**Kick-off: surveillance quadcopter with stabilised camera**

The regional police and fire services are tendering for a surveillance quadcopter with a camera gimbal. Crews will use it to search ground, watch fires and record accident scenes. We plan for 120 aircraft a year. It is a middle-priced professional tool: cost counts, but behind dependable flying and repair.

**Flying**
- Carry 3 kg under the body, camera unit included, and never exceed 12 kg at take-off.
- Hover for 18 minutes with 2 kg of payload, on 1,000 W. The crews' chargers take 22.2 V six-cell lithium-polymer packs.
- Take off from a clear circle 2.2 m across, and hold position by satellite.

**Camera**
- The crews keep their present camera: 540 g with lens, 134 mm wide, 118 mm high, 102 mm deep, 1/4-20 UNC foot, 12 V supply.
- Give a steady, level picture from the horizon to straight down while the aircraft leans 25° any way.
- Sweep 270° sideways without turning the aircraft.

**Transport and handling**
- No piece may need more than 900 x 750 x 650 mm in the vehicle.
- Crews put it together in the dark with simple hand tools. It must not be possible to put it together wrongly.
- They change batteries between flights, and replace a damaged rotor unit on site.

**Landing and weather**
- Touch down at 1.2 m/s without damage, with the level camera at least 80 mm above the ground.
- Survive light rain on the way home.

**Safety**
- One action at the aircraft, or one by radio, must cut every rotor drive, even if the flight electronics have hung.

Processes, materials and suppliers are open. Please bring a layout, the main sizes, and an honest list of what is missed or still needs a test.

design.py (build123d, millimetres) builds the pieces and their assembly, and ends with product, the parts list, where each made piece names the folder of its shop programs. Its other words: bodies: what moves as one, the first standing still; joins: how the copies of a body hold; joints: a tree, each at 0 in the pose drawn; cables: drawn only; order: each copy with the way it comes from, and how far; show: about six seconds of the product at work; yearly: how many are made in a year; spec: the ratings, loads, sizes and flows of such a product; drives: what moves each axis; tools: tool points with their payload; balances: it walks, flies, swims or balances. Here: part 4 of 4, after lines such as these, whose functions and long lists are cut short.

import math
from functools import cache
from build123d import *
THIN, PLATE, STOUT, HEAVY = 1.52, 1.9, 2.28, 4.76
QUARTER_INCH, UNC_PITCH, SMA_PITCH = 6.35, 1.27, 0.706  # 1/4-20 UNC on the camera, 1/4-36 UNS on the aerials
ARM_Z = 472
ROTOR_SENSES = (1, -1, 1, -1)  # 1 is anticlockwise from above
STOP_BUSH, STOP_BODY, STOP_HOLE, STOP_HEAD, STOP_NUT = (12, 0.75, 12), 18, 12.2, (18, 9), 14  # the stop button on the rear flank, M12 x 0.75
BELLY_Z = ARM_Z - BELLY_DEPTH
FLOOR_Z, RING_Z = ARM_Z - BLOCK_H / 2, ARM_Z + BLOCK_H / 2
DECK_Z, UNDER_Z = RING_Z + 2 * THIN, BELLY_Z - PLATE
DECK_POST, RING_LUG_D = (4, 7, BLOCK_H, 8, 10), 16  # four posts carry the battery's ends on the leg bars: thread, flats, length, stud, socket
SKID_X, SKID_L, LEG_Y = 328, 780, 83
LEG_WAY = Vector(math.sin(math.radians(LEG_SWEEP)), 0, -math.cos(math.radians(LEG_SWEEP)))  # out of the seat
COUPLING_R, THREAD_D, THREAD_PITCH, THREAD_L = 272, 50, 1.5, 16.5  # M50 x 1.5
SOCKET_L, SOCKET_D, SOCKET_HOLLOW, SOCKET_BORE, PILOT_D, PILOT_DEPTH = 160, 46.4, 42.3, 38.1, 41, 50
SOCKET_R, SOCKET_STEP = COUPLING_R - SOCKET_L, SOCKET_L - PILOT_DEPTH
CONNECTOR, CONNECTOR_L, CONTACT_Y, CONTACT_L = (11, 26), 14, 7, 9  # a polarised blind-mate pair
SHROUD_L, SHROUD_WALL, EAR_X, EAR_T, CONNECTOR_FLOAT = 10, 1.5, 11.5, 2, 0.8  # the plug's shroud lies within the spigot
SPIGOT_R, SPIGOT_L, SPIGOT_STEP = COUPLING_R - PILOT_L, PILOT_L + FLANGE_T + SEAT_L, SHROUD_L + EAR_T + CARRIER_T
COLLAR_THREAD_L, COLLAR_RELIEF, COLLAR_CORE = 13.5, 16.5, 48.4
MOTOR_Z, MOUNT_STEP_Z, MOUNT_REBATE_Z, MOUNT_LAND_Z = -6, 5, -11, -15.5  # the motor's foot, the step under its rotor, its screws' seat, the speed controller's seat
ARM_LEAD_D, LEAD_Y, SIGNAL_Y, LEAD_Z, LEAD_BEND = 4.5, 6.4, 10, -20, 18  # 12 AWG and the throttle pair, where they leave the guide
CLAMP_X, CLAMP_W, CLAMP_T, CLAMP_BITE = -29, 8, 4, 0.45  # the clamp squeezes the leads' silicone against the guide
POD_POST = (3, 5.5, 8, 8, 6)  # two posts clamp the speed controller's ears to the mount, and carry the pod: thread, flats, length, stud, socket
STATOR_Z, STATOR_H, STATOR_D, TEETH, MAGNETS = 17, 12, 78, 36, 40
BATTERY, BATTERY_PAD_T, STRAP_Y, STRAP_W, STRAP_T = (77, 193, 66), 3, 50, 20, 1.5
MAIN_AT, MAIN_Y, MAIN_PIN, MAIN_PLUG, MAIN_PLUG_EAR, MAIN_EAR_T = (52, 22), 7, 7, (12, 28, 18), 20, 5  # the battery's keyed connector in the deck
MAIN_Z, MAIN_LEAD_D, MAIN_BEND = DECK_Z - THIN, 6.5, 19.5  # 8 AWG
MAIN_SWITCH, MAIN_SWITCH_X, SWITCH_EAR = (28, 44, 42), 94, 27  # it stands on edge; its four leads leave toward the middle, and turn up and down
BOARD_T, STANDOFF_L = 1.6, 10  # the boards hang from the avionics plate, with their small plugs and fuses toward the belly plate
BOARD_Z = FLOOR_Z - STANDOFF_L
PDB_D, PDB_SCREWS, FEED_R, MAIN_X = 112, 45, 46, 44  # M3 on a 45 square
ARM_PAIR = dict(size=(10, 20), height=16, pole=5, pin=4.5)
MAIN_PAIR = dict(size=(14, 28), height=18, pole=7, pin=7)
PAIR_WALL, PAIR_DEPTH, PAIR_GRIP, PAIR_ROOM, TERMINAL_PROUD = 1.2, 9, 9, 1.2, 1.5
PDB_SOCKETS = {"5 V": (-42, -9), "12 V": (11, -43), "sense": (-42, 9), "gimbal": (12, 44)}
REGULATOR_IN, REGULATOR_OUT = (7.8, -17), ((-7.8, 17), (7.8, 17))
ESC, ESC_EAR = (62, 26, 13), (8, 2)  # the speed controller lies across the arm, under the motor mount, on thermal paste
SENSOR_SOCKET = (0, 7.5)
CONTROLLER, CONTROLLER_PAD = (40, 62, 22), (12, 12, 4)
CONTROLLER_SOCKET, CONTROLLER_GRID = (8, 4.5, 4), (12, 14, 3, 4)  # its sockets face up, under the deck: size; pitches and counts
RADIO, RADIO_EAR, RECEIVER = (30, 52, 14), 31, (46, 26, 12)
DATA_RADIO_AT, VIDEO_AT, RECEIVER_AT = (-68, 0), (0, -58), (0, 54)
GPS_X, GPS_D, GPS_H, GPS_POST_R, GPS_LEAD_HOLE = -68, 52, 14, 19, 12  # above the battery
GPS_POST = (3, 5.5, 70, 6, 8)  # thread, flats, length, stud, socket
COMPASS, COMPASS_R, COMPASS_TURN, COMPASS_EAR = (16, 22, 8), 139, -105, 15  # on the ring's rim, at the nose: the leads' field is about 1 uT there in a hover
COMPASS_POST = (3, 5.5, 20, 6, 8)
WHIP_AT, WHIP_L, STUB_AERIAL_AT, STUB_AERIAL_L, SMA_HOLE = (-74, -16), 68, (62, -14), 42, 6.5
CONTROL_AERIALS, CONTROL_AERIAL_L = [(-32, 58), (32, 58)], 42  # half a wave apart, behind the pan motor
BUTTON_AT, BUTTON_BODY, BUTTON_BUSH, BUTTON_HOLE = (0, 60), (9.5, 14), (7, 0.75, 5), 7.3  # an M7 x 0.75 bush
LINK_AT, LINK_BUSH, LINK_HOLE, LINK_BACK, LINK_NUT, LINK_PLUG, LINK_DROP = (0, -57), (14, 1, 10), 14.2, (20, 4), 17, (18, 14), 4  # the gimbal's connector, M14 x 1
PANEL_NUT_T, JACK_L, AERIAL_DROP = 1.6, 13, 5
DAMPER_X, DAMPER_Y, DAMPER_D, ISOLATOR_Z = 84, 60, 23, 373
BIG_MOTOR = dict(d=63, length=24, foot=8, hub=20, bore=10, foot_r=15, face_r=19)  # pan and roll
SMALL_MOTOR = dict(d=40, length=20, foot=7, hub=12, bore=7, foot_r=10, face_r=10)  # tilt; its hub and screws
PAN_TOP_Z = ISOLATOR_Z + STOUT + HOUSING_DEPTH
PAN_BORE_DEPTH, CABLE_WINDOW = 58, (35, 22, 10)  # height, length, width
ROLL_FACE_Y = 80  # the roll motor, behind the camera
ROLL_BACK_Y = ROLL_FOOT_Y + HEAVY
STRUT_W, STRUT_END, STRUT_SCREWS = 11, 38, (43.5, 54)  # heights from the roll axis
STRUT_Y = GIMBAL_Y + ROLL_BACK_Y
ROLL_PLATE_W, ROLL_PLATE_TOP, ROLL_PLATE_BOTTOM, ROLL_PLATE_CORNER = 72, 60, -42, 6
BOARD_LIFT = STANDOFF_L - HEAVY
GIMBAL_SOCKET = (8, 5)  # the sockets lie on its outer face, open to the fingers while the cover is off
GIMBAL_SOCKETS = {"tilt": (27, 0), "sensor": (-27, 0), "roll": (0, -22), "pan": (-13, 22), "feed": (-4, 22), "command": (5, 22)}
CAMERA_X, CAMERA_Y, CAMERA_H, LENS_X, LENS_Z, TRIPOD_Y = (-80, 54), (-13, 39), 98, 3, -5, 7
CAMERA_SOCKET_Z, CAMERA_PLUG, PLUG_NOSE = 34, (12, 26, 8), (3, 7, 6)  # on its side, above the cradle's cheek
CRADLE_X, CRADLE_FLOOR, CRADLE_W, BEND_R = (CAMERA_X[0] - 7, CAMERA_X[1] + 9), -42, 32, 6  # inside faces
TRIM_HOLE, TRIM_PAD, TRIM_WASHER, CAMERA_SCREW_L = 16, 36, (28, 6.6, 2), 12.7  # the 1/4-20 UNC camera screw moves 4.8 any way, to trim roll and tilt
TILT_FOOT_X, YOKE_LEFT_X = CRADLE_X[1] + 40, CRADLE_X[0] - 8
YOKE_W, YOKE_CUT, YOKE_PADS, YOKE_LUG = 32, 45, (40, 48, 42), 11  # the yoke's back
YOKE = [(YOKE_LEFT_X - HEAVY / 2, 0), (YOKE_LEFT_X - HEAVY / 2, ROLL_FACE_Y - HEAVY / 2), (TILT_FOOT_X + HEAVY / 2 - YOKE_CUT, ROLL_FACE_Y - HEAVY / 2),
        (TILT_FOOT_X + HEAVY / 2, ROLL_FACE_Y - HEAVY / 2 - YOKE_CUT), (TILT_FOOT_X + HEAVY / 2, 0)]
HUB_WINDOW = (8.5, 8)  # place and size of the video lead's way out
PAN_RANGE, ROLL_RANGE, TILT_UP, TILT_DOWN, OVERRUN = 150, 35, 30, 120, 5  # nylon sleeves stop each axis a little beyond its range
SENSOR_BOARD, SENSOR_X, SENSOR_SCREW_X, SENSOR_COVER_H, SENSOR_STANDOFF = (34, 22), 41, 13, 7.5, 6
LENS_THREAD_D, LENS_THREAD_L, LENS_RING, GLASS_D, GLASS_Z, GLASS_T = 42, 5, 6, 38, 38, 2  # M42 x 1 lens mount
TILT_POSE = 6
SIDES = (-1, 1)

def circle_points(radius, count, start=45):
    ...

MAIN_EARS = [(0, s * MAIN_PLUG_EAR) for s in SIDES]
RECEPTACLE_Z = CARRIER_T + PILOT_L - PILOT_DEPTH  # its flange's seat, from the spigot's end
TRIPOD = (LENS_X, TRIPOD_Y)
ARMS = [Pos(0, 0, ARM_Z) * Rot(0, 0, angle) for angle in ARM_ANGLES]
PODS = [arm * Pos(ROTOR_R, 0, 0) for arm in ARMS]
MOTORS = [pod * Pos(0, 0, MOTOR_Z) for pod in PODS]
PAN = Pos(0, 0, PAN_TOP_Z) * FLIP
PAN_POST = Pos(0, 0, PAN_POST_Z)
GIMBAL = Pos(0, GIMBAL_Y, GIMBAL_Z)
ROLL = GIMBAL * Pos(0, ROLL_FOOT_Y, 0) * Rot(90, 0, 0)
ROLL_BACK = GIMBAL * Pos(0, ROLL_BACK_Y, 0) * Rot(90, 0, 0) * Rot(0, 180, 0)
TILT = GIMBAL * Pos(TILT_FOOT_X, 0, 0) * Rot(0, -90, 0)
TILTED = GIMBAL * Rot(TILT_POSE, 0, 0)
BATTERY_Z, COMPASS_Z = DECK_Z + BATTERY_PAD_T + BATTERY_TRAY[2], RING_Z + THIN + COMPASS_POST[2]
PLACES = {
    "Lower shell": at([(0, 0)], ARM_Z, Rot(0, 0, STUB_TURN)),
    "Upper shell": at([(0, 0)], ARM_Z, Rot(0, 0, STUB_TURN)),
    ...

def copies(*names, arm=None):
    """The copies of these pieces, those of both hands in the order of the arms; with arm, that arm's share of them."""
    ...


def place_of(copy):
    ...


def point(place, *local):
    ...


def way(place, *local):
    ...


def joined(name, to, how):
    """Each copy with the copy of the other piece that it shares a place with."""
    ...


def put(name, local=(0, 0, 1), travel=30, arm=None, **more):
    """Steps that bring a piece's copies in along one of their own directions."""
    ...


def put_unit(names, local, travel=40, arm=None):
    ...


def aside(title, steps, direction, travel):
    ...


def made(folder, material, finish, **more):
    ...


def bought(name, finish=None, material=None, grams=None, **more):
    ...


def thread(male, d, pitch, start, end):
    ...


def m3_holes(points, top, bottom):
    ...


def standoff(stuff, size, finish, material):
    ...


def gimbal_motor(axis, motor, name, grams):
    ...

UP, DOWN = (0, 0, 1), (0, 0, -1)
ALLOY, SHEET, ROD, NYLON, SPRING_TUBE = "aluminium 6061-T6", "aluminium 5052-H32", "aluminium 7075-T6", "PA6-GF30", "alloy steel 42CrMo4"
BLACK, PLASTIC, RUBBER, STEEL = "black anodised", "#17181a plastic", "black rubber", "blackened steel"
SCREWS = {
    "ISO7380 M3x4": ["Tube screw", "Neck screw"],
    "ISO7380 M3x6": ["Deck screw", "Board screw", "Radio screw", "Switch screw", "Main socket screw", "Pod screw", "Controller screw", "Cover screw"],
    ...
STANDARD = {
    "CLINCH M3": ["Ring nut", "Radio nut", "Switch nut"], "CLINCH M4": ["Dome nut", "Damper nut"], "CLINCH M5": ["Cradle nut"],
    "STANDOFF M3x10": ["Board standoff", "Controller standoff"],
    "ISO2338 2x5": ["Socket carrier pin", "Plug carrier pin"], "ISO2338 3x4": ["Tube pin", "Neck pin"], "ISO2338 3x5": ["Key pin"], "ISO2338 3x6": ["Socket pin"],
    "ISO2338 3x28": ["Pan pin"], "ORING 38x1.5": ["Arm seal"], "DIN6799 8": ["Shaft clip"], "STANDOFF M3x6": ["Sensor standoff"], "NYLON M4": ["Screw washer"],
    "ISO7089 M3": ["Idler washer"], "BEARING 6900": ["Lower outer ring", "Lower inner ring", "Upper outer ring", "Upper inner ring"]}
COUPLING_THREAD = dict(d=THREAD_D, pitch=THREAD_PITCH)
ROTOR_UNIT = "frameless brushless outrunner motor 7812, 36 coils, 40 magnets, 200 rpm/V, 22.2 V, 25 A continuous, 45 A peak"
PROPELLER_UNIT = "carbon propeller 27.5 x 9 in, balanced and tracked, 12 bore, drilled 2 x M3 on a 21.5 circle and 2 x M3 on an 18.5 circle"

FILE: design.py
BIG_UNIT = "brushless gimbal motor 5208, 22.2 V, 0.3 N m at 1.2 A, 2 A peak, hollow shaft, encoder"
SMALL_UNIT = "brushless gimbal motor 3510, 22.2 V, 0.15 N m at 0.8 A, 1.6 A peak, hollow shaft, encoder"

PIECES = {
    "Lower shell": made("lower_shell", "ASA", PLASTIC),
    "Upper shell": made("upper_shell", "ASA", PLASTIC),
    "Dome": made("dome", "ASA", "#f2f2ee plastic"),
    "Dome gasket": made("dome_gasket", "foam", RUBBER),
    **{name: made(name.lower().replace(" ", "_"), SHEET, BLACK) for name in ("Dome bracket", "Yoke", "Cradle")},
    **{name: made(name.lower().replace(" ", "_"), ALLOY, BLACK) for name in (
        "Avionics plate", "Support ring", "Deck", "Belly plate", "Root block", "Leg bar", "Arm spigot", "Arm spigot CW", "Arm tube", "Motor mount", "Motor base", "Bell",
        "Bell CW", "Prop clamp", "Prop clamp CW", "Isolator plate", "Damper post", "Pan housing", "Pan post", "Hanger", "Roll plate", "Tilt hub", "Idler housing", "Skid tee")},
    **{name: made(name.lower().replace(" ", "_"), ALLOY, BLACK, threads=[thread(True, start=(0, 0, SOCKET_L), end=(0, 0, SOCKET_L - THREAD_L), **COUPLING_THREAD)])
       for name in ("Arm socket", "Arm socket CW")},
    "Lock collar": made("lock_collar", ALLOY, BLACK, threads=[thread(False, start=(0, 0, 0), end=(0, 0, COLLAR_THREAD_L), **COUPLING_THREAD)]),
    "Leg": made("leg", SPRING_TUBE, STEEL),
    "Skid": made("skid", ROD, BLACK),
    **{name: made(name.lower().replace(" ", "_"), "PA12", PLASTIC) for name in ("Lead guide", "Lead clamp", "Controller cover", "Sensor cover")},
    **{name: made(name.lower().replace(" ", "_"), "ABS", PLASTIC) for name in ("Socket carrier", "Plug carrier", "Battery tray")},
    "Pod": made("pod", NYLON, PLASTIC),
    "Pod cap": made("pod_cap", NYLON, PLASTIC),
    "Propeller CCW": bought(PROPELLER_UNIT + " 60 degrees on, anticlockwise", "#2e3032 plastic", "carbon fibre", 95),
    "Propeller CW": bought(PROPELLER_UNIT + " 80 degrees on, clockwise", "#2e3032 plastic", "carbon fibre", 95),
    **{name: made(name.lower().replace(" ", "_"), "stainless steel 303", "stainless steel") for name in ("Motor shaft", "Bell sleeve", "Idler spacer")},
    "Bearing spacer": made("bearing_spacer", ALLOY, "aluminium"),
    "Damper": made("damper", "silicone", RUBBER),
    "Damper bush": made("damper_bush", "silicone", RUBBER),
    "Battery pad": made("battery_pad", "rubber EPDM", RUBBER),
    **{name: made(name.lower().replace(" ", "_"), "FR4", "green plastic") for name in ("Distribution board", "Regulator 5V", "Regulator 12V", "Sensor board")},
    **{name: bought(size, STEEL) for size, names in SCREWS.items() for name in names},
    **{name: bought(size) for size, names in STANDARD.items() for name in names},
    "Dome screw": bought("ISO7380 M4x8", "stainless steel"),
    "Dome washer": bought("EPDM sealing washer 4.2 x 10 x 2", RUBBER, "rubber EPDM"),
    "Skid cap": bought("rubber end cap for 3/8 tube", RUBBER, "rubber"),
    "Wire grommet": bought("rubber grommet, 28 hole, 24 bore", RUBBER, "rubber"),
    "Deck grommet": bought("rubber grommet, 12 hole, 8 bore", RUBBER, "rubber"),
    **{name: bought(f"nylon cable bush with flange, {bore} bore", PLASTIC, "PA6")
       for name, bore in (("Plate bush", 10), ("Roll bush", 10), ("Tilt bush", 7), ("Cradle bush", 7), ("Hub bush", 6))},
    **{name: bought("self-aligning ball bearing 135, 5 x 19 x 6", "steel", "bearing steel 100Cr6", grams) for name, grams in (("Idler outer ring", 6), ("Idler inner ring", 3))},
    **{name: bought("nylon spacer 3.2 x 6 x 8", PLASTIC, "PA6") for name in ("Pan stop", "Tilt stop")},
    "Roll stop": bought("nylon spacer 4.2 x 8 x 30", PLASTIC, "PA6"),
    "Trim washer": bought("aluminium washer 6.6 x 28 x 2", BLACK, ALLOY),
    "Wave washer": bought("wave spring for a 10 shaft, 13.5 outside, 1.3 free, 25 N at 0.7", "steel", "stainless spring steel 301"),
    "Receiver post": standoff("nylon", GPS_POST, PLASTIC, "PA6"),
    "Compass post": standoff("nylon", COMPASS_POST, PLASTIC, "PA6"),
    "Deck post": standoff("aluminium", DECK_POST, "aluminium", ALLOY),
    "Pod post": standoff("stainless", POD_POST, "stainless steel", "stainless steel 303"),
    "Compass screw": bought("ISO7380 M3x8", "stainless steel"),
    "Compass nut": bought("ISO4032 M3", "stainless steel"),
    "Controller pad": bought("self-adhesive damping foam pad 12 x 12 x 4", "grey rubber", "foam"),
    "Battery strap": bought("hook-and-loop strap 20 wide", "red plastic", "fabric", 6),
    "Stator": bought(ROTOR_UNIT, "copper", "copper", 150),
    "Magnet ring": bought(ROTOR_UNIT, "steel", "mild steel S235", 80),
    "Speed controller": bought("potted speed controller 60 A 30 V with heat sink and two mounting ears", "blue paint", ALLOY, 55),
    "Arm receptacle": bought("polarised blind-mate connector 2 power + 2 signal, 60 A, receptacle with 0.8 float and 2 of end travel", "yellow plastic", "PA6", 10),
    "Arm plug": bought("polarised blind-mate connector 2 power + 2 signal, 60 A, shrouded plug", "yellow plastic", "PA6", 10),
    "Main terminal": bought("keyed latching connector, 2 poles, 180 A, insulated board socket", "yellow plastic", "PA6", 16),
    "Main lead plug": bought("keyed latching connector, 2 poles, 180 A, plug for 8 AWG", "yellow plastic", "PA6", 14),
    "Arm terminal": bought("keyed latching connector, 2 poles, 60 A, insulated board socket", "yellow plastic", "PA6", 6),
    "Arm lead plug": bought("keyed latching connector, 2 poles, 60 A, plug for 12 AWG", "yellow plastic", "PA6", 5),
    "Battery": bought("lithium-polymer battery 6S 22.2 V 16 Ah 355 Wh 15C with protection board, 200 A fuse and thermistor", "#3a4a66 plastic", "PP", 1950),
    "Main socket": bought("keyed anti-spark connector 180 A, panel half with shrouded pins and brass M3 inserts", "yellow plastic", "PA6", 28, threads=m3_holes(MAIN_EARS, 0, -MAIN_EAR_T)),
    "Main plug": bought("keyed anti-spark connector 180 A, battery half with insulated contacts", "yellow plastic", "PA6", 24),
    "Main switch": bought("solid-state main switch 30 V 200 A with precharge, Hall current sensor, remote cut and 5 V 3 A backup supply", "blue paint", ALLOY, 85),
    "Stop button": bought("sealed latching push button 30 V 1 A, M12 x 0.75 bush", "red plastic", "PA6", 8,
                          threads=[thread(True, *STOP_BUSH[:2], (0, 0, 0), (0, 0, -STOP_BUSH[2]))]),
    "Stop nut": bought("panel nut M12 x 0.75", STEEL, "brass C360", threads=[thread(False, *STOP_BUSH[:2], (0, 0, 0), (0, 0, -PANEL_NUT_T))]),
    "Gimbal socket": bought("circular connector 2 power 10 A + 6 signal + 4 shielded pairs, panel socket M14 x 1", STEEL, "PA6", 10,
                            threads=[thread(True, *LINK_BUSH[:2], (0, 0, 0), (0, 0, -LINK_BUSH[2]))]),
    "Socket nut": bought("panel nut M14 x 1", STEEL, "brass C360", threads=[thread(False, *LINK_BUSH[:2], (0, 0, 0), (0, 0, -PANEL_NUT_T))]),
    "Gimbal plug": bought("circular connector 2 power 10 A + 6 signal + 4 shielded pairs, angled plug M14 x 1", PLASTIC, "PA6", 12,
                          threads=[thread(False, *LINK_BUSH[:2], (0, 0, 0), (0, 0, PLATE + LINK_DROP - LINK_BUSH[2]))]),
    "Flight controller": bought("flight controller, 3 inertial units, 2 barometers, two supply inputs, 5 V 2.5 W", "orange plastic", "ABS", 101),
    "Satellite receiver": bought("satellite receiver with antenna, 5 V 0.5 W", "grey plastic", "ABS", 45,
                                 threads=m3_holes(circle_points(GPS_POST_R, 3, 0), 0, 8)),
    "Compass": bought("three-axis compass module, 5 V 0.05 W", "grey plastic", "ABS", 5),
    "Data radio": bought("data radio 900 MHz, 5 V 4 W", "aluminium", ALLOY, 48),
    "Video transmitter": bought("video transmitter 5.8 GHz, 12 V 7 W, with camera supply", "red paint", ALLOY, 55),
    "Control receiver": bought("control receiver 2.4 GHz with two aerial leads, 5 V 0.5 W", "grey plastic", "ABS", 17),
    "Aerial jack": bought("SMA bulkhead jack", "brass", "brass C360", 4, threads=[thread(True, QUARTER_INCH, SMA_PITCH, (0, 0, 0), (0, 0, -JACK_L))]),

    "Jack nut": bought("nut 1/4-36 UNS", "brass", "brass C360", threads=[thread(False, QUARTER_INCH, SMA_PITCH, (0, 0, 0), (0, 0, -PANEL_NUT_T))]),
    **{name: bought(unit, PLASTIC, "ABS", grams, threads=[thread(False, QUARTER_INCH, SMA_PITCH, (0, 0, 0), (0, 0, PLATE + AERIAL_DROP - JACK_L))])
       for name, unit, grams in (("Whip aerial", "whip antenna 900 MHz, SMA", 9), ("Video aerial", "stub antenna 5.8 GHz, SMA", 12),
                                 ("Control aerial", "stub antenna 2.4 GHz, SMA", 6))},
    "Arming button": bought("lit push button 5 V, M7 x 0.75 bush", PLASTIC, "PA6", 5, threads=[thread(True, *BUTTON_BUSH[:2], (0, 0, 0), (0, 0, -BUTTON_BUSH[2]))]),
    "Button nut": bought("panel nut M7 x 0.75", STEEL, "brass C360", threads=[thread(False, *BUTTON_BUSH[:2], (0, 0, 0), (0, 0, -PANEL_NUT_T))]),
    **gimbal_motor("Pan", BIG_MOTOR, BIG_UNIT, (105, 80)),
    **gimbal_motor("Roll", BIG_MOTOR, BIG_UNIT, (105, 80)),
    **gimbal_motor("Tilt", SMALL_MOTOR, SMALL_UNIT, (48, 37)),
    "Gimbal controller": bought("three-axis gimbal controller board with a centre hole, 22.2 V 2 A a motor", "green plastic", "FR4", 18),
    "Camera": bought("HD camera, 12 V 5 W, HDMI out", PLASTIC, "PC", 420, threads=[
        thread(False, QUARTER_INCH, UNC_PITCH, (*TRIPOD, CRADLE_FLOOR), (*TRIPOD, CRADLE_FLOOR + 8)),
        thread(False, LENS_THREAD_D, 1, (LENS_X, CAMERA_Y[0] - LENS_RING, LENS_Z), (LENS_X, CAMERA_Y[0], LENS_Z))]),
    "Lens": bought("wide-angle objective, M42 x 1", "aluminium", ALLOY, 110, threads=[thread(True, LENS_THREAD_D, 1, (0, 0, 0), (0, 0, -LENS_THREAD_L))]),
    "Lens glass": bought("coated front glass 38 x 2", "#06080c plastic", "glass", 8),
    "Camera plug": bought("angled micro-HDMI and 12 V head, detachable from its lead", PLASTIC, "PA6", 4),
    "Camera screw": bought("camera screw 1/4-20 UNC x 1/2", STEEL, "stainless steel 304", 5,
                           threads=[thread(True, QUARTER_INCH, UNC_PITCH, (0, 0, 0), (0, 0, -CAMERA_SCREW_L))]),
}

ROTOR_NAMES = ("rotor front left", "rotor front right", "rotor rear right", "rotor rear left")
PROPELLERS = ("Propeller CCW-1", "Propeller CW-1", "Propeller CCW-2", "Propeller CW-2")
BODIES = {
    "frame": ["Avionics plate-1"],
    **{name: copies("Motor shaft", "Bell", "Magnet ring", "Bell sleeve", "Wave washer", "Lower inner ring", "Bearing spacer", "Upper inner ring", "Shaft clip",
                    "Bell grub", "Prop clamp", "Prop screw", arm=k) + [PROPELLERS[k]]
       for k, name in enumerate(ROTOR_NAMES)},
    "pan link": copies("Pan rotor", "Pan post", "Pan pin", "Pan face screw", "Hanger", "Hanger screw", "Roll plate", "Strut screw", "Roll stop", "Roll stop screw",
                       "Roll stator", "Roll foot screw", "Controller standoff", "Plate bush", "Gimbal controller", "Controller screw", "Controller cover", "Cover screw"),
    "roll link": copies("Roll rotor", "Yoke", "Roll bush", "Tilt bush", "Roll face screw", "Tilt stator", "Tilt foot screw", "Tilt stop", "Tilt stop screw",
                        "Idler housing", "Idler washer", "Idler screw", "Idler outer ring"),
    "camera": copies("Tilt rotor", "Tilt hub", "Tilt face screw", "Cradle", "Cradle nut", "Cradle bush", "Hub bush", "Idler spacer", "Idler axle", "Idler inner ring",
                     "Sensor standoff", "Sensor board", "Sensor cover", "Sensor screw", "Camera", "Lens", "Lens glass", "Camera plug", "Trim washer", "Camera screw"),
}

JOINS = [
    # bonded with epoxy or acrylic
    *joined("Upper shell", "Lower shell", "glue"), *joined("Arm socket", "Lower shell", "glue"), *joined("Arm socket", "Upper shell", "glue"),
    *joined("Arm socket", "Root block", "glue"), *joined("Socket carrier", "Arm socket", "glue"), *joined("Plug carrier", "Arm spigot", "glue"),
    *joined("Arm spigot", "Arm tube", "glue"), *joined("Motor mount", "Arm tube", "glue"), *joined("Stator", "Motor base", "glue"), *joined("Magnet ring", "Bell", "glue"),
    *joined("Skid tee", "Leg", "glue"), *joined("Skid tee", "Skid", "glue"), *[[leg, f"Leg bar-{k % 2 + 1}", "glue"] for k, leg in enumerate(copies("Leg"))],
    *joined("Plate bush", "Roll plate", "glue"), *joined("Roll bush", "Yoke", "glue"), *joined("Tilt bush", "Yoke", "glue"), *joined("Cradle bush", "Cradle", "glue"),
    *joined("Hub bush", "Tilt hub", "glue"), *joined("Lens glass", "Lens", "glue"),
    # held by their own adhesive or by tape, all of which peel off for service
    *joined("Dome gasket", "Upper shell", "glue"), *joined("Dome washer", "Dome bracket", "glue"), *joined("Battery pad", "Battery tray", "glue"),
    *joined("Controller pad", "Avionics plate", "glue"), *joined("Controller pad", "Flight controller", "glue"), *joined("Control receiver", "Avionics plate", "glue"),
    # soldered on the bench, with the board preheated
    *joined("Main terminal", "Distribution board", "solder"), *joined("Arm terminal", "Distribution board", "solder"),
    # pressed or sprung in
    *joined("Socket pin", "Root block", "press"), *joined("Key pin", "Arm socket", "press"), *joined("Socket carrier pin", "Arm socket", "press"),
    *joined("Plug carrier pin", "Arm spigot", "press"), *joined("Tube pin", "Arm spigot", "press"), *joined("Neck pin", "Motor mount", "press"),
    *joined("Pan pin", "Pan post", "press"), *joined("Skid cap", "Skid", "press"), *joined("Lower outer ring", "Motor base", "press"),
    *joined("Upper outer ring", "Motor base", "press"), *joined("Shaft clip", "Motor shaft", "snap"),
    # clinched: the sheet flows into a knurl and groove that aren't drawn
    *joined("Dome nut", "Dome bracket", "press"), *joined("Ring nut", "Support ring", "press"), *joined("Radio nut", "Avionics plate", "press"),
    *joined("Board standoff", "Avionics plate", "press"), *joined("Damper nut", "Belly plate", "press"), *joined("Cradle nut", "Cradle", "press"),
    *joined("Sensor standoff", "Cradle", "press"), *joined("Switch nut", "Avionics plate", "press"), *joined("Controller standoff", "Roll plate", "press"),
    # latched
    *joined("Main lead plug", "Main terminal", "snap"), *joined("Arm lead plug", "Arm terminal", "snap"),
    # the plugs hold by their sprung contacts, and are pulled by hand
    *joined("Main plug", "Main socket", "press"), *joined("Camera plug", "Camera", "press"),
    # the tray's pads drop over the heads of the posts' screws, and the straps hold it down under the pack
    *joined("Battery pad", "Deck", "rests"),
    # each strap runs through two slots of the deck and round the battery, and closes on itself by hook and loop
    *joined("Battery strap", "Deck", "linked"), *joined("Battery strap", "Battery", "tie"),
]


def socket_steps(k):
    steps = [*put("Arm socket", arm=k), *put("Socket carrier", travel=55, arm=k), *put("Socket carrier pin", travel=12, arm=k), *put("Key pin", travel=12, arm=k),
             *put("Arm receptacle", travel=65, arm=k), *put("Receptacle screw", travel=60, arm=k)]
    return [*aside(f"socket {k + 1}", steps, way(ARMS[k], 1, 0, 0), 60), *put("Socket pin", travel=12, arm=k)]


# Bell, shaft and magnet ring are balanced together to G2.5, with putty inside the rim that isn't drawn
def motor_steps(k):
    rotor = [*put("Bell", arm=k), *put("Motor shaft", travel=75, arm=k), *put("Bell grub", travel=15, arm=k), *put("Wave washer", DOWN, 45, arm=k),
             *put("Bell sleeve", DOWN, 45, arm=k)]
    return [*put("Motor base", arm=k), *put_unit(("Upper outer ring", "Upper inner ring"), UP, arm=k), *put("Bearing spacer", DOWN, arm=k),
            *put_unit(("Lower outer ring", "Lower inner ring"), DOWN, arm=k), *put_unit(("Stator", "Magnet ring"), UP, arm=k), *aside(f"bell {k + 1}", rotor, UP, 50),
            *put("Shaft clip", (-1, 0, 0), 20, arm=k)]


def arm_steps(k):
    spigot = [*put("Arm spigot", arm=k), *put("Plug carrier", DOWN, arm=k), *put("Plug carrier pin", travel=12, arm=k), *put("Arm plug", DOWN, arm=k),
              *put("Plug screw", arm=k), *put("Arm seal", DOWN, 40, arm=k)]
    steps = [*put("Motor mount", arm=k), *put("Arm tube", DOWN, 70, arm=k), *put("Neck pin", travel=12, arm=k), *put("Neck screw", arm=k),
             *put("Lock collar", DOWN, 40, arm=k), *aside(f"spigot {k + 1}", spigot, way(ARMS[k], -1, 0, 0), 80), *put("Tube pin", travel=12, arm=k),
             *put("Tube screw", arm=k), *aside(f"motor {k + 1}", motor_steps(k), UP, 50), *put("Motor screw", arm=k), *put("Lead guide", DOWN, arm=k),
             *put("Speed controller", arm=k), *put("Pod post", DOWN, arm=k), *put("Lead clamp", DOWN, arm=k), *put("Clamp screw", arm=k),
             *put("Pod", DOWN, 40, arm=k), *put("Pod screw", arm=k), *put("Pod cap", travel=70, arm=k), *put("Cap screw", travel=40, arm=k)]
    return [*aside(f"arm {k + 1}", steps, way(ARMS[k], 1, 0, 0), 60), *put("Collar grub", travel=10, arm=k)]


def skid_steps(k):
    tees, caps = copies("Skid tee")[2 * k:2 * k + 2], copies("Skid cap")[2 * k:2 * k + 2]
    steps = [{"put": [f"Skid-{k + 1}"]}, *[{"put": [tee], "from": [0, s, 0], "travel": SKID_L / 2} for tee, s in zip(tees, SIDES)],
             *[{"put": [cap], "from": way(place_of(cap), *UP), "travel": 20} for cap in caps]]
    return aside(f"skid {k + 1}", steps, DOWN, 30)


BELLY_STEPS = [*put("Belly plate"), *put("Damper nut"), *put("Gimbal socket"), *put("Socket nut", DOWN), *put("Arming button"), *put("Button nut", DOWN),
               *put("Aerial jack"), *put("Jack nut", DOWN), *put("Whip aerial", DOWN), *put("Video aerial", DOWN), *put("Control aerial", DOWN)]
DECK_STEPS = [*put("Deck"), *put("Deck grommet"), *put("Main socket", DOWN), *put("Main socket screw"),
              *aside("satellite mast", [*put("Satellite receiver"), *put("Receiver post", DOWN)], UP, 30), *put("Post screw")]
# The idler's cup is slid over its bearing, and screwed down where the bearing has led it. All six leads are plugged before the controller's cover goes on.
GIMBAL_STEPS = [
    *put("Pan housing"), *put_unit(("Pan stator", "Pan rotor"), UP), *put("Pan foot screw"), *put("Isolator plate", DOWN), *put("Housing screw"), *put("Pan stop"),
    *put("Pan stop screw"), *aside("post", [*put("Pan post"), *put("Pan pin")], DOWN, 30), *put("Pan face screw"), *put("Hanger", (1, 0, 0)), *put("Hanger screw", travel=40),
    *aside("roll unit", [*put("Roll plate"), *put("Controller standoff", DOWN), *put("Plate bush"), *put_unit(("Roll stator", "Roll rotor"), UP), *put("Roll foot screw"),
                         *put("Gimbal controller"), *put("Controller screw"), *put("Roll stop"), *put("Roll stop screw", travel=40),
                         *put("Yoke", (0, -1, 0)), *put("Roll bush"), *put("Tilt bush"), *put("Roll face screw")], DOWN, 40),
    *put("Strut screw"), *put("Tilt stop"), *put("Tilt stop screw"), *put_unit(("Tilt stator", "Tilt rotor"), UP), *put("Tilt foot screw"),
    *put("Tilt hub", DOWN), *put("Hub bush"),
    *aside("cradle", [*put("Cradle"), *put("Cradle nut"), *put("Cradle bush"), *put("Sensor standoff", DOWN), *put("Sensor board"), *put("Sensor cover"),
                      *put("Sensor screw")], DOWN, 60),
    *put("Tilt face screw"), *put("Idler spacer", DOWN), *put_unit(("Idler outer ring", "Idler inner ring"), UP), *put("Idler axle"), *put("Idler housing"),
    *put("Idler washer"), *put("Idler screw"), *put("Camera", (0, -1, 0), 90), *put("Trim washer"), *put("Camera screw"), *put("Camera plug", travel=15), *put("Lens"),
    *put("Lens glass"), *put("Controller cover"), *put("Cover screw"), *put("Damper"), *put("Damper bush", DOWN)]
# Nothing is soldered inside the hull. The power leads latch into the distribution board from above; the belly plate's leads are drawn up through the grommets
# and plugged from above while the deck is off; the main socket is already on its leads when the deck comes down over it
ORDER = [
    *put("Avionics plate"), *put("Radio nut"), *put("Switch nut"), *put("Board standoff", DOWN), *put("Wire grommet"),
    *put("Root block", (0, 1, 0)), *put("Block screw"), *put("Leg bar", (0, -1, 0)), *put("Bar screw"), *put("Deck post", DOWN),
    *[step for k in range(4) for step in socket_steps(k)],
    *put("Controller pad"), *put("Flight controller"), *put("Data radio"), *put("Video transmitter"), *put("Radio screw"), *put("Control receiver"), *put("Main switch"),
    *put("Switch screw"),
    *aside("ring", [*put("Support ring"), *put("Ring nut"), *put("Compass post", DOWN), *put("Compass nut"), *put("Compass"), *put("Compass screw")], UP, 40),
    *[step for k in range(4) for step in aside(f"bracket {k + 1}", [*put("Dome bracket", arm=k), *put("Dome nut", arm=k, travel=10), *put("Dome washer", arm=k)], UP, 30)],
    *put("Ring screw"), *put("Lower shell", DOWN, 90), *put("Leg", LEG_WAY, 60), *put("Leg bolt", travel=45),
    *aside("top shell", [*put("Upper shell"), *put("Stop button"), *put("Stop nut", DOWN, 20)], UP, 100), *put("Dome gasket", travel=60),
    *aside("power board", [*put("Distribution board"), *put("Main terminal"), *put("Arm terminal")], DOWN, 50), *put("Regulator 5V", travel=50),
    *put("Regulator 12V", travel=50), *put("Board screw", travel=50), *aside("belly", BELLY_STEPS, DOWN, 40), *put("Belly screw"),
    *put("Arm lead plug", travel=12), *put("Main lead plug", travel=12),
    *aside("deck", DECK_STEPS, UP, 80), *put("Deck screw"), *put("Deck post screw"), *skid_steps(0), *skid_steps(1),
    *[step for k in range(4) for step in arm_steps(k)],
    *aside("gimbal", GIMBAL_STEPS, DOWN, 40), *put("Damper post", DOWN, 45), *put("Damper screw", travel=50), *put("Gimbal plug", DOWN, 6),
    *aside("tray", [*put("Battery tray"), *put("Battery pad", DOWN)], UP, 90), *put("Battery", travel=90), {"put": copies("Battery strap"), "in_place": "threaded"},
    *put("Main plug"), *put("Dome", travel=120), *put("Screw washer"), *put("Dome screw"), *put("Propeller CCW"), *put("Propeller CW"), *put("Prop clamp"), *put("Prop screw"),
]

# Rails
#   22.2 V from the battery behind its 200 A fuse, 50 A hovering and 170 A peak: anti-spark plug, main switch, 8 AWG to a latching plug on the distribution board;
#     from there a latching plug and a 12 AWG pair through each arm's connector to its 60 A speed controller (41 A peak), and three phase leads to its stator.
#   22.2 V behind a 7 A fuse, by two 20 AWG cores: gimbal controller, and through it the three gimbal motors (5.6 A peak together, 24 AWG phases) and, at 5 V, the sensor board.
#   5 V 3 A from its regulator behind a 3 A fuse: flight controller, and through it satellite receiver, compass and arming button; data radio.
#   5 V 3 A from the main switch: the flight controller's second supply; control receiver, so that the radio stop outlives the flight controller.
#   12 V 3 A from its regulator behind a 3 A fuse: video transmitter, and through the video lead the camera; the second socket is for an infrared camera.
# Signals
#   Flight controller: throttle pair to each speed controller, battery voltage and current, both radios, satellite receiver, compass, gimbal commands.
#   Stop: the stop button on the hull, or a channel of the control receiver, opens the main switch without the flight controller, and that cuts every drive.
#     The switch stays open while the battery is plugged in and the dome is screwed on; the arming button only releases the throttle.
#   Gimbal controller: phases and encoder of pan (coil round the post), roll (round the plate's foot) and tilt (roll shaft); sensor board (roll and tilt shafts).
#   Video runs in one micro-coaxial lead, threaded without its heads, from the camera through the three hollow shafts to the gimbal plug, and on to its transmitter.
#   A coaxial lead joins each radio to its aerials.
# A lead of several cores is drawn as one cable, and mostly without the keyed or bullet plugs at its ends
WORLD = Location()
RIGHT, LEFT, BACK, FRONT = (1, 0, 0), (-1, 0, 0), (0, 1, 0), (0, -1, 0)
PAD_Z = BOARD_Z - BOARD_T
BAY_Z = BELLY_Z + 9  # leads cross the belly at this height
CONTROLLER_Z = FLOOR_Z + CONTROLLER_PAD[2]
COLOURS = {1: "red rubber", -1: RUBBER}


def run(body, frame, *stations):
    """Points of a cable on one body, as (place, heading) in a frame."""
    return [[body, point(frame, *spot), [round(v, 3) for v in Vector(way(frame, *heading)).normalized()]] for spot, heading in stations]


def cable(d, finish, *runs):
    return {"d": d, "finish": finish, "through": [station for part in runs for station in part]}


def fixed(d, finish, *stations, frame=WORLD):
    return cable(d, finish, run("frame", frame, *stations))


def socket_of(board, socket):
    return point(PLACES[board][0], *socket, BOARD_T)


def feed(socket):
    return socket_of("Distribution board", PDB_SOCKETS[socket])


def controller(column, row):
    """The mouth of one of the flight controller's sockets, as the first station of a lead."""
    return (column * CONTROLLER_GRID[0], row * CONTROLLER_GRID[1] / 2, CONTROLLER_Z + CONTROLLER[2] + CONTROLLER_SOCKET[2]), UP


def out_of_the_mount(y):
    """Down through the guide's tunnel, over the clamp and into the speed controller, in the pod's axes."""
    slope, z = Vector(1, 0, 0).rotate(Axis.Y, 55), LEAD_Z + CLAMP_BITE / 2
    along, rise = -LEAD_BEND * slope.Z, LEAD_BEND * (1 - slope.X)
    return [((CLAMP_X - 2 * along, y, LEAD_Z + 2 * rise), RIGHT), ((CLAMP_X - along, y, LEAD_Z + rise), tuple(slope)), ((CLAMP_X, y, z), RIGHT), ((-ESC[1] / 2, y, z), RIGHT)]


def arm_cables(arm, pod):
    """Plus and minus run as a close pair, and part only at connectors and clamp."""
    inner, outer = SPIGOT_R + RECEPTACLE_Z - CONNECTOR_L, SPIGOT_R + SHROUD_L + EAR_T + CONNECTOR_L
    plug, bend, close, esc_z = BOARD_Z + ARM_PAIR["height"] + PAIR_GRIP - ARM_Z, 3 * ARM_LEAD_D + 1, ARM_LEAD_D / 2 + 0.1, MOUNT_LAND_Z - 4
    x, y, _ = (round(math.copysign(1, v)) for v in way(arm, *RIGHT))
    cables = [cable(2.2, "white rubber", run("frame", WORLD, controller(x, 3 * y)), run("frame", arm, ((36, 4 * x * y, 15), (1, -0.2 * x * y, 0)),
                                                                                       ((SOCKET_R, 0, 5), (1, 0, -0.1)), ((inner, 0, 2), RIGHT))),
              cable(2.2, "white rubber", run("frame", arm, ((outer, 0, 2), RIGHT), ((outer + 30, 0, 4), RIGHT)),
                    run("frame", pod, ((-130, 7, 0), (1, 0.08, -0.1)), *out_of_the_mount(SIGNAL_Y)))]
    for s in SIDES:
        cables += [fixed(ARM_LEAD_D, COLOURS[s], ((FEED_R, s * ARM_PAIR["pole"], plug), UP), ((FEED_R + bend, s * 3.5, plug + bend), (1, -0.08 * s, 0)),
                         ((FEED_R + 3 * bend, s * close, 0), RIGHT), ((inner - 2 * bend, s * close, -1), RIGHT), ((inner, s * CONTACT_Y, 0), RIGHT), frame=arm),
                   cable(ARM_LEAD_D, COLOURS[s], run("frame", arm, ((outer, s * CONTACT_Y, 0), RIGHT), ((outer + 2 * bend, s * close, -1), RIGHT)),
                         run("frame", pod, ((-100, s * close, -4), RIGHT), *out_of_the_mount(s * LEAD_Y)))]
    return cables + [fixed(3, RUBBER, ((x, ESC[0] / 2, esc_z), BACK), ((x, ESC[0] / 2 + 10.5, esc_z + 10.5), UP), ((x, STATOR_D / 2 - 6, MOTOR_Z + STATOR_Z - 2.5), (0, -0.7, 1)),
                           frame=pod) for x in (-5.6, 0, 5.6)]


def battery_cables(s):
    """Plus and minus leave the pack's rear end as a close pair and part only at the two connectors; all of it lies across the hull from the compass."""
    x, y, close = MAIN_AT[0], MAIN_AT[1] + s * MAIN_Y, s * (MAIN_LEAD_D / 2 + 0.25)
    top, end, z = MAIN_Z + 1.5 * MAIN_PLUG[2], BATTERY[1] / 2, BATTERY_Z + 40 - close
    crest, face = top + 24 - close, MAIN_SWITCH_X - MAIN_SWITCH[0] / 2
    socket, plug = MAIN_Z - MAIN_PLUG[2] / 2, BOARD_Z + MAIN_PAIR["height"] + PAIR_GRIP
    return [fixed(MAIN_LEAD_D, COLOURS[s], ((x - 40, end, z), BACK), ((x - 20, end + 20, z), RIGHT), ((x, end, z + 2), (0, -1, 0.1)),
                  ((x, y + crest - top, crest), FRONT), ((x, y, top), DOWN)),
            fixed(MAIN_LEAD_D, COLOURS[s], ((x, y, socket), DOWN), ((face, 14 + close, socket - MAIN_BEND - 3), (1, -0.35, 0))),
            fixed(MAIN_LEAD_D, COLOURS[s], ((face, close, plug + MAIN_BEND), LEFT), ((MAIN_X + MAIN_BEND, close, plug + MAIN_BEND), LEFT),
                  ((MAIN_X, s * MAIN_PAIR["pole"], plug), DOWN))]


def round_the_post(body, radius, angle, z, inward=0):
    """A point of the pan motor's lead, whose one loose turn tightens or opens as the gimbal pans."""
    return run(body, PAN_POST * Rot(0, 0, angle), ((radius, 0, z), (-inward, 1, -0.16)))


def along_the_hanger(x):
    return run("pan link", PAN_POST, ((x, 55, 14), (0, 1, -0.35)), ((x, STRUT_Y + 4, 5), (0, 1, -0.35)), ((x, STRUT_Y + STRUT_W + 3.5, -9), DOWN))


def down_the_gimbal(x):
    """From the gimbal plug over the pan housing, through the pan shaft, out of the post's window and along the hanger."""
    return (run("frame", WORLD, ((x, LINK_AT[1] + LINK_PLUG[0] / 2, UNDER_Z - 9), BACK), ((x, -26, UNDER_Z - 3.3), BACK), ((x, -10, UNDER_Z - 3.3), BACK),
                ((x, 0, UNDER_Z - 13.3), DOWN))
            + run("pan link", PAN_POST, ((x, 0, CABLE_WINDOW[0] + 8), DOWN), ((x, 11, CABLE_WINDOW[0] - 2), (0, 1, -0.15))) + along_the_hanger(x))


def from_above(socket, offset=0):
    x, y = GIMBAL_SOCKETS[socket]
    return run("pan link", ROLL_BACK, ((x + offset, STRUT_END + 1, STRUT_W + 2.5), FRONT), ((x + offset, y + GIMBAL_SOCKET[0] / 2, SOCKET_LEAD_Z), FRONT))


def to_the_middle(socket):
    x, y = GIMBAL_SOCKETS[socket]
    return run("pan link", ROLL_BACK, *[((math.copysign(r, x), y, SOCKET_LEAD_Z), (-x, 0, 0)) for r in (abs(x) - GIMBAL_SOCKET[0] / 2, 12)])


def along_the_yoke(x, z):
    """Through the roll shaft, and along the inside of the yoke."""
    return (run("pan link", GIMBAL, ((x, ROLL_BACK_Y - 1, z), FRONT))
            + run("roll link", GIMBAL, ((x, ROLL_FACE_Y + 0.5, z), FRONT), ((x + 10, ROLL_FACE_Y - 9.5, z), RIGHT), ((YOKE[2][0] - 14, ROLL_FACE_Y - 9, 1.5 * z), RIGHT)))


def through_the_tilt_shaft(y, lift):
    return run("roll link", GIMBAL, ((TILT_FOOT_X - 18, 45, YOKE_W / 2 + lift - 1), (1, -0.8, 0.3)), ((TILT_FOOT_X + 9, 25, YOKE_W / 2 + lift), (1, -0.7, -0.25)),
               ((TILT_FOOT_X + 19 - 2 * y, y + 9, 8), (0, -1, -0.9)), ((TILT_FOOT_X + 6, y, 0), LEFT), ((TILT_FOOT_X - 4, y, 0), LEFT))


RADIO_Z, SENSOR_LEAD_Z = FLOOR_Z + 7, CRADLE_FLOOR - SENSOR_STANDOFF - BOARD_T - 1.2
SOCKET_LEAD_Z, GROMMET_Z, LINK_Z = BOARD_LIFT + BOARD_T + GIMBAL_SOCKET[1] / 2, FLOOR_Z - 1, BELLY_Z + LINK_BACK[1]
ROLL_LEAD_Z, SWITCH_FACE_X = -HEAVY - BIG_MOTOR["foot"] / 2, MAIN_SWITCH_X - MAIN_SWITCH[0] / 2
SWITCH_Z, RECEIVER_Z, JACK_Z, HUB_EXIT_X = FLOOR_Z + MAIN_SWITCH[2] - 4, FLOOR_Z + RECEIVER[2], BELLY_Z + 7, CRADLE_X[1] + HEAVY + HUB_WINDOW[0]
CABLES = [
    *[lead for arm, pod in zip(ARMS, PODS) for lead in arm_cables(arm, pod)],
    *[lead for s in SIDES for lead in battery_cables(s)],
    # stop button and control receiver to the main switch; the receiver's lead also brings it 5 V
    cable(2.4, COLOURS[1], run("frame", PLACES["Stop button"][0], ((0, 0, -STOP_BODY), DOWN)),
          run("frame", WORLD, ((20, 112, ARM_Z + 14), (1, -1, 0.1)), ((72, 60, ARM_Z + 17), (0.8, -1, 0)), ((92, MAIN_SWITCH[1] / 2, SWITCH_Z), FRONT))),
    fixed(2, "grey rubber", ((14, RECEIVER_AT[1], RECEIVER_Z), UP), ((34, 60, ARM_Z + 14), (1, 0, 0.2)), ((70, 48, ARM_Z + 14), (1, -0.7, 0)),
          ((85, MAIN_SWITCH[1] / 2, SWITCH_Z), FRONT)),
    # distribution board to regulators
    fixed(2.4, COLOURS[1], (feed("5 V"), DOWN), ((-52.6, 25.5, BAY_Z + 2), (-0.64, 1, 0)), (socket_of("Regulator 5V", REGULATOR_IN), UP)),
    fixed(2.4, COLOURS[1], (feed("12 V"), DOWN), ((31, 43, BAY_Z - 2), RIGHT), ((59, 42, BAY_Z - 2), RIGHT), (socket_of("Regulator 12V", REGULATOR_IN), UP)),
    # 5 V and battery voltage to the flight controller; 5 V to the data radio; 12 V to the video transmitter
    fixed(2.4, COLOURS[1], controller(0, 1), ((-12, 13, ARM_Z + 19), (-1, 0.5, 0.1)), ((-46, 27, ARM_Z + 2), (-0.4, 0.5, -1)), ((-50, 42, GROMMET_Z), DOWN),
          ((-55, 30, BAY_Z + 10), (-0.4, -1, -0.1)), ((-60, 18, BAY_Z + 9), (-0.35, -1, 0)), (socket_of("Regulator 5V", REGULATOR_OUT[1]), UP)),
    fixed(2, "white rubber", controller(0, -1), ((-12, -13, ARM_Z + 19), (-1, -0.5, 0.1)), ((-46, -27, ARM_Z + 2), (-0.4, -0.5, -1)), ((-50, -42, GROMMET_Z), DOWN),
          ((-49, -27, BAY_Z + 9), (0.2, 1, -0.1)), (feed("sense"), UP)),
    fixed(2, COLOURS[1], (socket_of("Regulator 5V", REGULATOR_OUT[0]), DOWN), ((-79, 28, BAY_Z + 3), BACK), ((-70, 54, BAY_Z + 9), (0.7, 0.7, 0.5)),
          ((-60, 48.5, GROMMET_Z), (0.2, -0.6, 1)), ((-58, RADIO[1] / 2, RADIO_Z + 2), FRONT)),
    fixed(2.4, COLOURS[1], (socket_of("Regulator 12V", REGULATOR_OUT[1]), DOWN), ((79, -12, BAY_Z + 4), FRONT), ((75, -50, BAY_Z + 8), (-0.4, -1, 0.15)),
          ((58, -64, PAD_Z - 2), (-1, -0.1, 0.7)), ((46, -58.5, FLOOR_Z - 0.5), (-0.6, 0, 1)), ((RADIO[1] / 2, VIDEO_AT[1] - 6, RADIO_Z + 2), LEFT)),
    # flight controller to data radio, control receiver, main switch, satellite receiver (with slack to lift the deck), compass and arming button
    fixed(2.4, "grey rubber", controller(-1, -1), ((-21, -7, ARM_Z + 14), LEFT), ((-35, -7, ARM_Z - 3), (-0.3, 0, -1)), ((DATA_RADIO_AT[0] + RADIO[0] / 2, -7, RADIO_Z), LEFT)),
    fixed(2.4, "grey rubber", controller(0, 3), ((0, 32, ARM_Z + 15), BACK), ((0, RECEIVER_AT[1] - 6, RECEIVER_Z), DOWN)),
    fixed(2.4, "grey rubber", controller(1, -1), ((22, -9, ARM_Z + 14), (1, -0.3, 0)), ((MAIN_X + 6, -16, SWITCH_Z), RIGHT), ((SWITCH_FACE_X, -14, SWITCH_Z), RIGHT)),
    fixed(3, "grey rubber", controller(-1, 1), ((-23, 6, ARM_Z + 15), (-1, -0.1, 0)), ((-52, -10, ARM_Z + 3), (-1, -0.9, -0.2)), ((-74, -30, ARM_Z + 1), LEFT),
          ((-88, -13, ARM_Z + 5), (0.2, 1, 0.2)), ((GPS_X, 0, RING_Z), UP), ((GPS_X, 0, DECK_Z + GPS_POST[2]), UP)),
    cable(2, "grey rubber", run("frame", WORLD, ((-6, -CONTROLLER[1] / 2, CONTROLLER_Z + 14), FRONT), ((-10, -83, ARM_Z - 2), (-0.2, -1, 0.2))),
          run("frame", PLACES["Compass"][0], ((-22, 0, -18), UP), ((-22, 0, -6), UP), ((-COMPASS[0] / 2, 0, COMPASS[2] / 2), RIGHT))),
    fixed(2, "grey rubber", controller(1, 1), ((21, 10, ARM_Z + 13), (1, 0.5, 0)), ((43, 22, ARM_Z - 1), (0.5, 0.5, -1)), ((51, 42, GROMMET_Z), (0, 0.3, -1)),
          ((41, 48, PAD_Z - 4), (-1, 0.4, -0.2)), ((12, BUTTON_AT[1], PAD_Z - 3), LEFT), ((*BUTTON_AT, BELLY_Z + BUTTON_BODY[1]), DOWN)),
    # aerials
    fixed(1.8, "copper", ((DATA_RADIO_AT[0] + 9, -RADIO[1] / 2, RADIO_Z), FRONT), ((-57.5, -44, FLOOR_Z - 2), (0, -0.2, -1)), ((-66, -32, BAY_Z + 11), (-0.55, 1, -0.2)),
          ((*WHIP_AT, JACK_Z), DOWN)),
    fixed(1.8, "copper", ((RADIO[1] / 2, VIDEO_AT[1] + 9, RADIO_Z), RIGHT), ((46, -46, FLOOR_Z - 2), (0.3, 0.15, -1)), ((55, -30, BAY_Z + 12), (0.45, 1, -0.3)),
          ((*STUB_AERIAL_AT, JACK_Z), DOWN)),
    *[fixed(1.8, "copper", ((s * RECEIVER[0] / 2, RECEIVER_AT[1], RADIO_Z + 1), (s, 0, 0)), ((s * 44, 55, GROMMET_Z - 2), DOWN), ((*jack, JACK_Z), DOWN))
      for s, jack in zip(SIDES, CONTROL_AERIALS)],
    # power (with slack to lower the belly plate), commands and video to the gimbal socket
    fixed(3.8, COLOURS[1], (feed("gimbal"), DOWN), ((20, -30, BAY_Z + 1), (0.5, 1, -0.1)), ((8, -6, BAY_Z - 2), LEFT), ((-9, -26, BAY_Z + 3), (0.1, -1, 0.3)),
          ((-2, -42, LINK_Z + 13.5), (0.4, -1, 0)), ((3, LINK_AT[1] + 2, LINK_Z), DOWN)),
    fixed(2.2, RUBBER, controller(0, -3), ((-5, -30, ARM_Z + 13), (-0.7, -1, 0)), ((-29, -49, ARM_Z - 2), (-0.8, -0.3, -1)), ((-42.5, -50, GROMMET_Z), DOWN),
          ((-28, -53, BAY_Z + 12), (1, -0.1, -0.3)), ((-4, LINK_AT[1] + 2, LINK_Z), DOWN)),
    fixed(2.8, RUBBER, ((-RADIO[1] / 2, VIDEO_AT[1] - 3, RADIO_Z + 2), LEFT), ((-46, -58, FLOOR_Z - 3), (0, 0.1, -1)), ((-26, -61, BAY_Z + 11), (1, -0.1, -0.2)),
          ((0, LINK_AT[1] - 4, LINK_Z), DOWN)),
    # from the gimbal plug: two power cores and the commands to the controller, video on to the camera
    *[cable(1.8, COLOURS[s], down_the_gimbal(2.4 + 0.9 * s), from_above("feed", -s)) for s in SIDES],
    cable(2.2, RUBBER, down_the_gimbal(-0.7), from_above("command")),
    cable(2.8, RUBBER, down_the_gimbal(-3.4),
          run("pan link", ROLL_BACK, ((12, 40, 10), (0.1, -1, -0.1)), ((13, 22, 9.3), FRONT), ((8, 9, 10), (-0.66, -0.75, 0)), ((2.3, 2.6, 1.5), DOWN)),
          along_the_yoke(-2.3, 2.6), through_the_tilt_shaft(-1, 6),
          run("camera", TILTED, ((HUB_EXIT_X + 7.8, -1, 0), LEFT), ((HUB_EXIT_X - 1.2, -0.4, 9), UP), ((HUB_EXIT_X - 1.5, 2, CAMERA_SOCKET_Z - 11), (0, 0.2, 1)),
              ((CAMERA_X[1] + CAMERA_PLUG[2], 5, CAMERA_SOCKET_Z), LEFT))),
    # gimbal motors
    cable(3, RUBBER, run("frame", WORLD, ((BIG_MOTOR["d"] / 2, 0, PAN_TOP_Z - BIG_MOTOR["foot"] / 2), RIGHT), ((50, 3, ISOLATOR_Z + 1), (0, 0.3, -1))),
          round_the_post("frame", 42, 28, 68, 1), round_the_post("frame", 25, 100, 63, 0.2), round_the_post("frame", 22, 190, 58),
          round_the_post("pan link", 22, 280, 53), round_the_post("pan link", 22, 370, 46),
          run("pan link", PAN_POST, ((10, 32, 28), (-0.25, 1, -0.65))), along_the_hanger(6.4), from_above("pan")),
    cable(3, RUBBER, run("pan link", ROLL_BACK, ((0, -BIG_MOTOR["d"] / 2, ROLL_LEAD_Z), FRONT), ((0, ROLL_PLATE_BOTTOM + 2, ROLL_LEAD_Z), FRONT),
                         ((0, ROLL_PLATE_BOTTOM - 7, 0), UP), ((0, ROLL_PLATE_BOTTOM + 2, SOCKET_LEAD_Z), BACK),
                         ((0, GIMBAL_SOCKETS["roll"][1] - GIMBAL_SOCKET[0] / 2, SOCKET_LEAD_Z), BACK))),
    cable(3, RUBBER, to_the_middle("tilt"), along_the_yoke(-2, -2.6),
          run("roll link", GIMBAL, ((TILT_FOOT_X - 19, 44, -2), (1, -1, 0)), ((TILT_FOOT_X - 4, SMALL_MOTOR["d"] / 2, 0), (0.2, -1, 0)))),
    # sensor board
    cable(1.1, RUBBER, to_the_middle("sensor"), along_the_yoke(1, 0), through_the_tilt_shaft(1.4, 2.8),
          run("camera", TILTED, ((CRADLE_X[1] + 1, 1.4, 0), LEFT), ((CRADLE_X[1] - 4.3, 2.6, -6), (0, 0.4, -1)), ((CRADLE_X[1] - 3, 19, -36), (0, 0.3, -1)),
              ((SENSOR_X + 9, 22, SENSOR_LEAD_Z), LEFT), ((SENSOR_X, 14, SENSOR_LEAD_Z), FRONT), ((SENSOR_X, SENSOR_SOCKET[1], SENSOR_LEAD_Z), FRONT))),
]

HOVER_TURN = 1440
LOOKS = ({"pan": -100, "tilt": 30}, {"pan": 20, "tilt": 100, "roll": 20}, {"pan": 110, "tilt": -15, "roll": -20}, {"pan": 0, "tilt": 0, "roll": 0})

product = {
    "name": "Surveillance quadcopter",
    "yearly": 120,
    "pieces": PIECES,
    "bodies": BODIES,
    "joins": JOINS,
    "joints": [
        *[{"name": name, "type": "hinge", "on": "frame", "moves": name, "at": point(motor, 0, 0, STATOR_Z), "axis": [0, 0, 1]} for name, motor in zip(ROTOR_NAMES, MOTORS)],
        {"name": "pan", "type": "hinge", "on": "frame", "moves": "pan link", "at": point(PAN, 0, 0, BIG_MOTOR["foot"]), "axis": [0, 0, 1], "range": [-PAN_RANGE, PAN_RANGE]},
        {"name": "roll", "type": "hinge", "on": "pan link", "moves": "roll link", "at": point(ROLL, 0, 0, BIG_MOTOR["foot"]), "axis": [0, 1, 0], "range": [-ROLL_RANGE, ROLL_RANGE]},
        {"name": "tilt", "type": "hinge", "on": "roll link", "moves": "camera", "at": point(TILT, 0, 0, SMALL_MOTOR["foot"]), "axis": [1, 0, 0],
         "range": [-TILT_UP - TILT_POSE, TILT_DOWN - TILT_POSE]},
    ],
    # all seven are direct drives; a rotor gives 0.048 N m an ampere, so 1.2 at its 25 A; the speed is its motor's, and the propeller holds it to 3650 rpm and 61 N at peak torque
    # the controller ends the gimbal's ranges short of the stops
    "drives": [
        *[{"joint": name, "by": copies("Stator", "Magnet ring", arm=k), "rated": 1.2, "peak": 1.8, "speed": 24600} for k, name in enumerate(ROTOR_NAMES)],
        {"joint": "pan", "by": ["Pan stator-1", "Pan rotor-1"], "rated": 0.3, "peak": 0.5, "speed": 90},
        {"joint": "roll", "by": ["Roll stator-1", "Roll rotor-1"], "rated": 0.3, "peak": 0.5, "speed": 90},
        {"joint": "tilt", "by": ["Tilt stator-1", "Tilt rotor-1"], "rated": 0.15, "peak": 0.3, "speed": 90},
    ],
    # the 3 kg are all that may hang from the belly plate, gimbal and camera included
    "tools": [{"on": "Belly plate-1", "at": [0, 0, UNDER_Z], "payload_kg": 3}],
    "balances": True,
    "cables": CABLES,
    "order": ORDER,
    "show": [{"move": {**{name: sense * HOVER_TURN * (step + 1) for name, sense in zip(ROTOR_NAMES, ROTOR_SENSES)}, **look}, "seconds": 1.5, "steady": True}
             for step, look in enumerate(LOOKS)],
    # 7 kg dead weight, with an estimated 2 kg of battery and 1.5 kg of gimbal and camera; power and time are those of a hover with 2 kg of payload
    "spec": {"grams": 10500, "volts": 22.2, "watts": 1000, "run_hours": 0.3,
             "loads": [{"on": "Prop clamp-1", "newtons": 59, "way": list(UP)}, {"on": "Belly plate-1", "newtons": 30, "way": list(DOWN)}]},
}
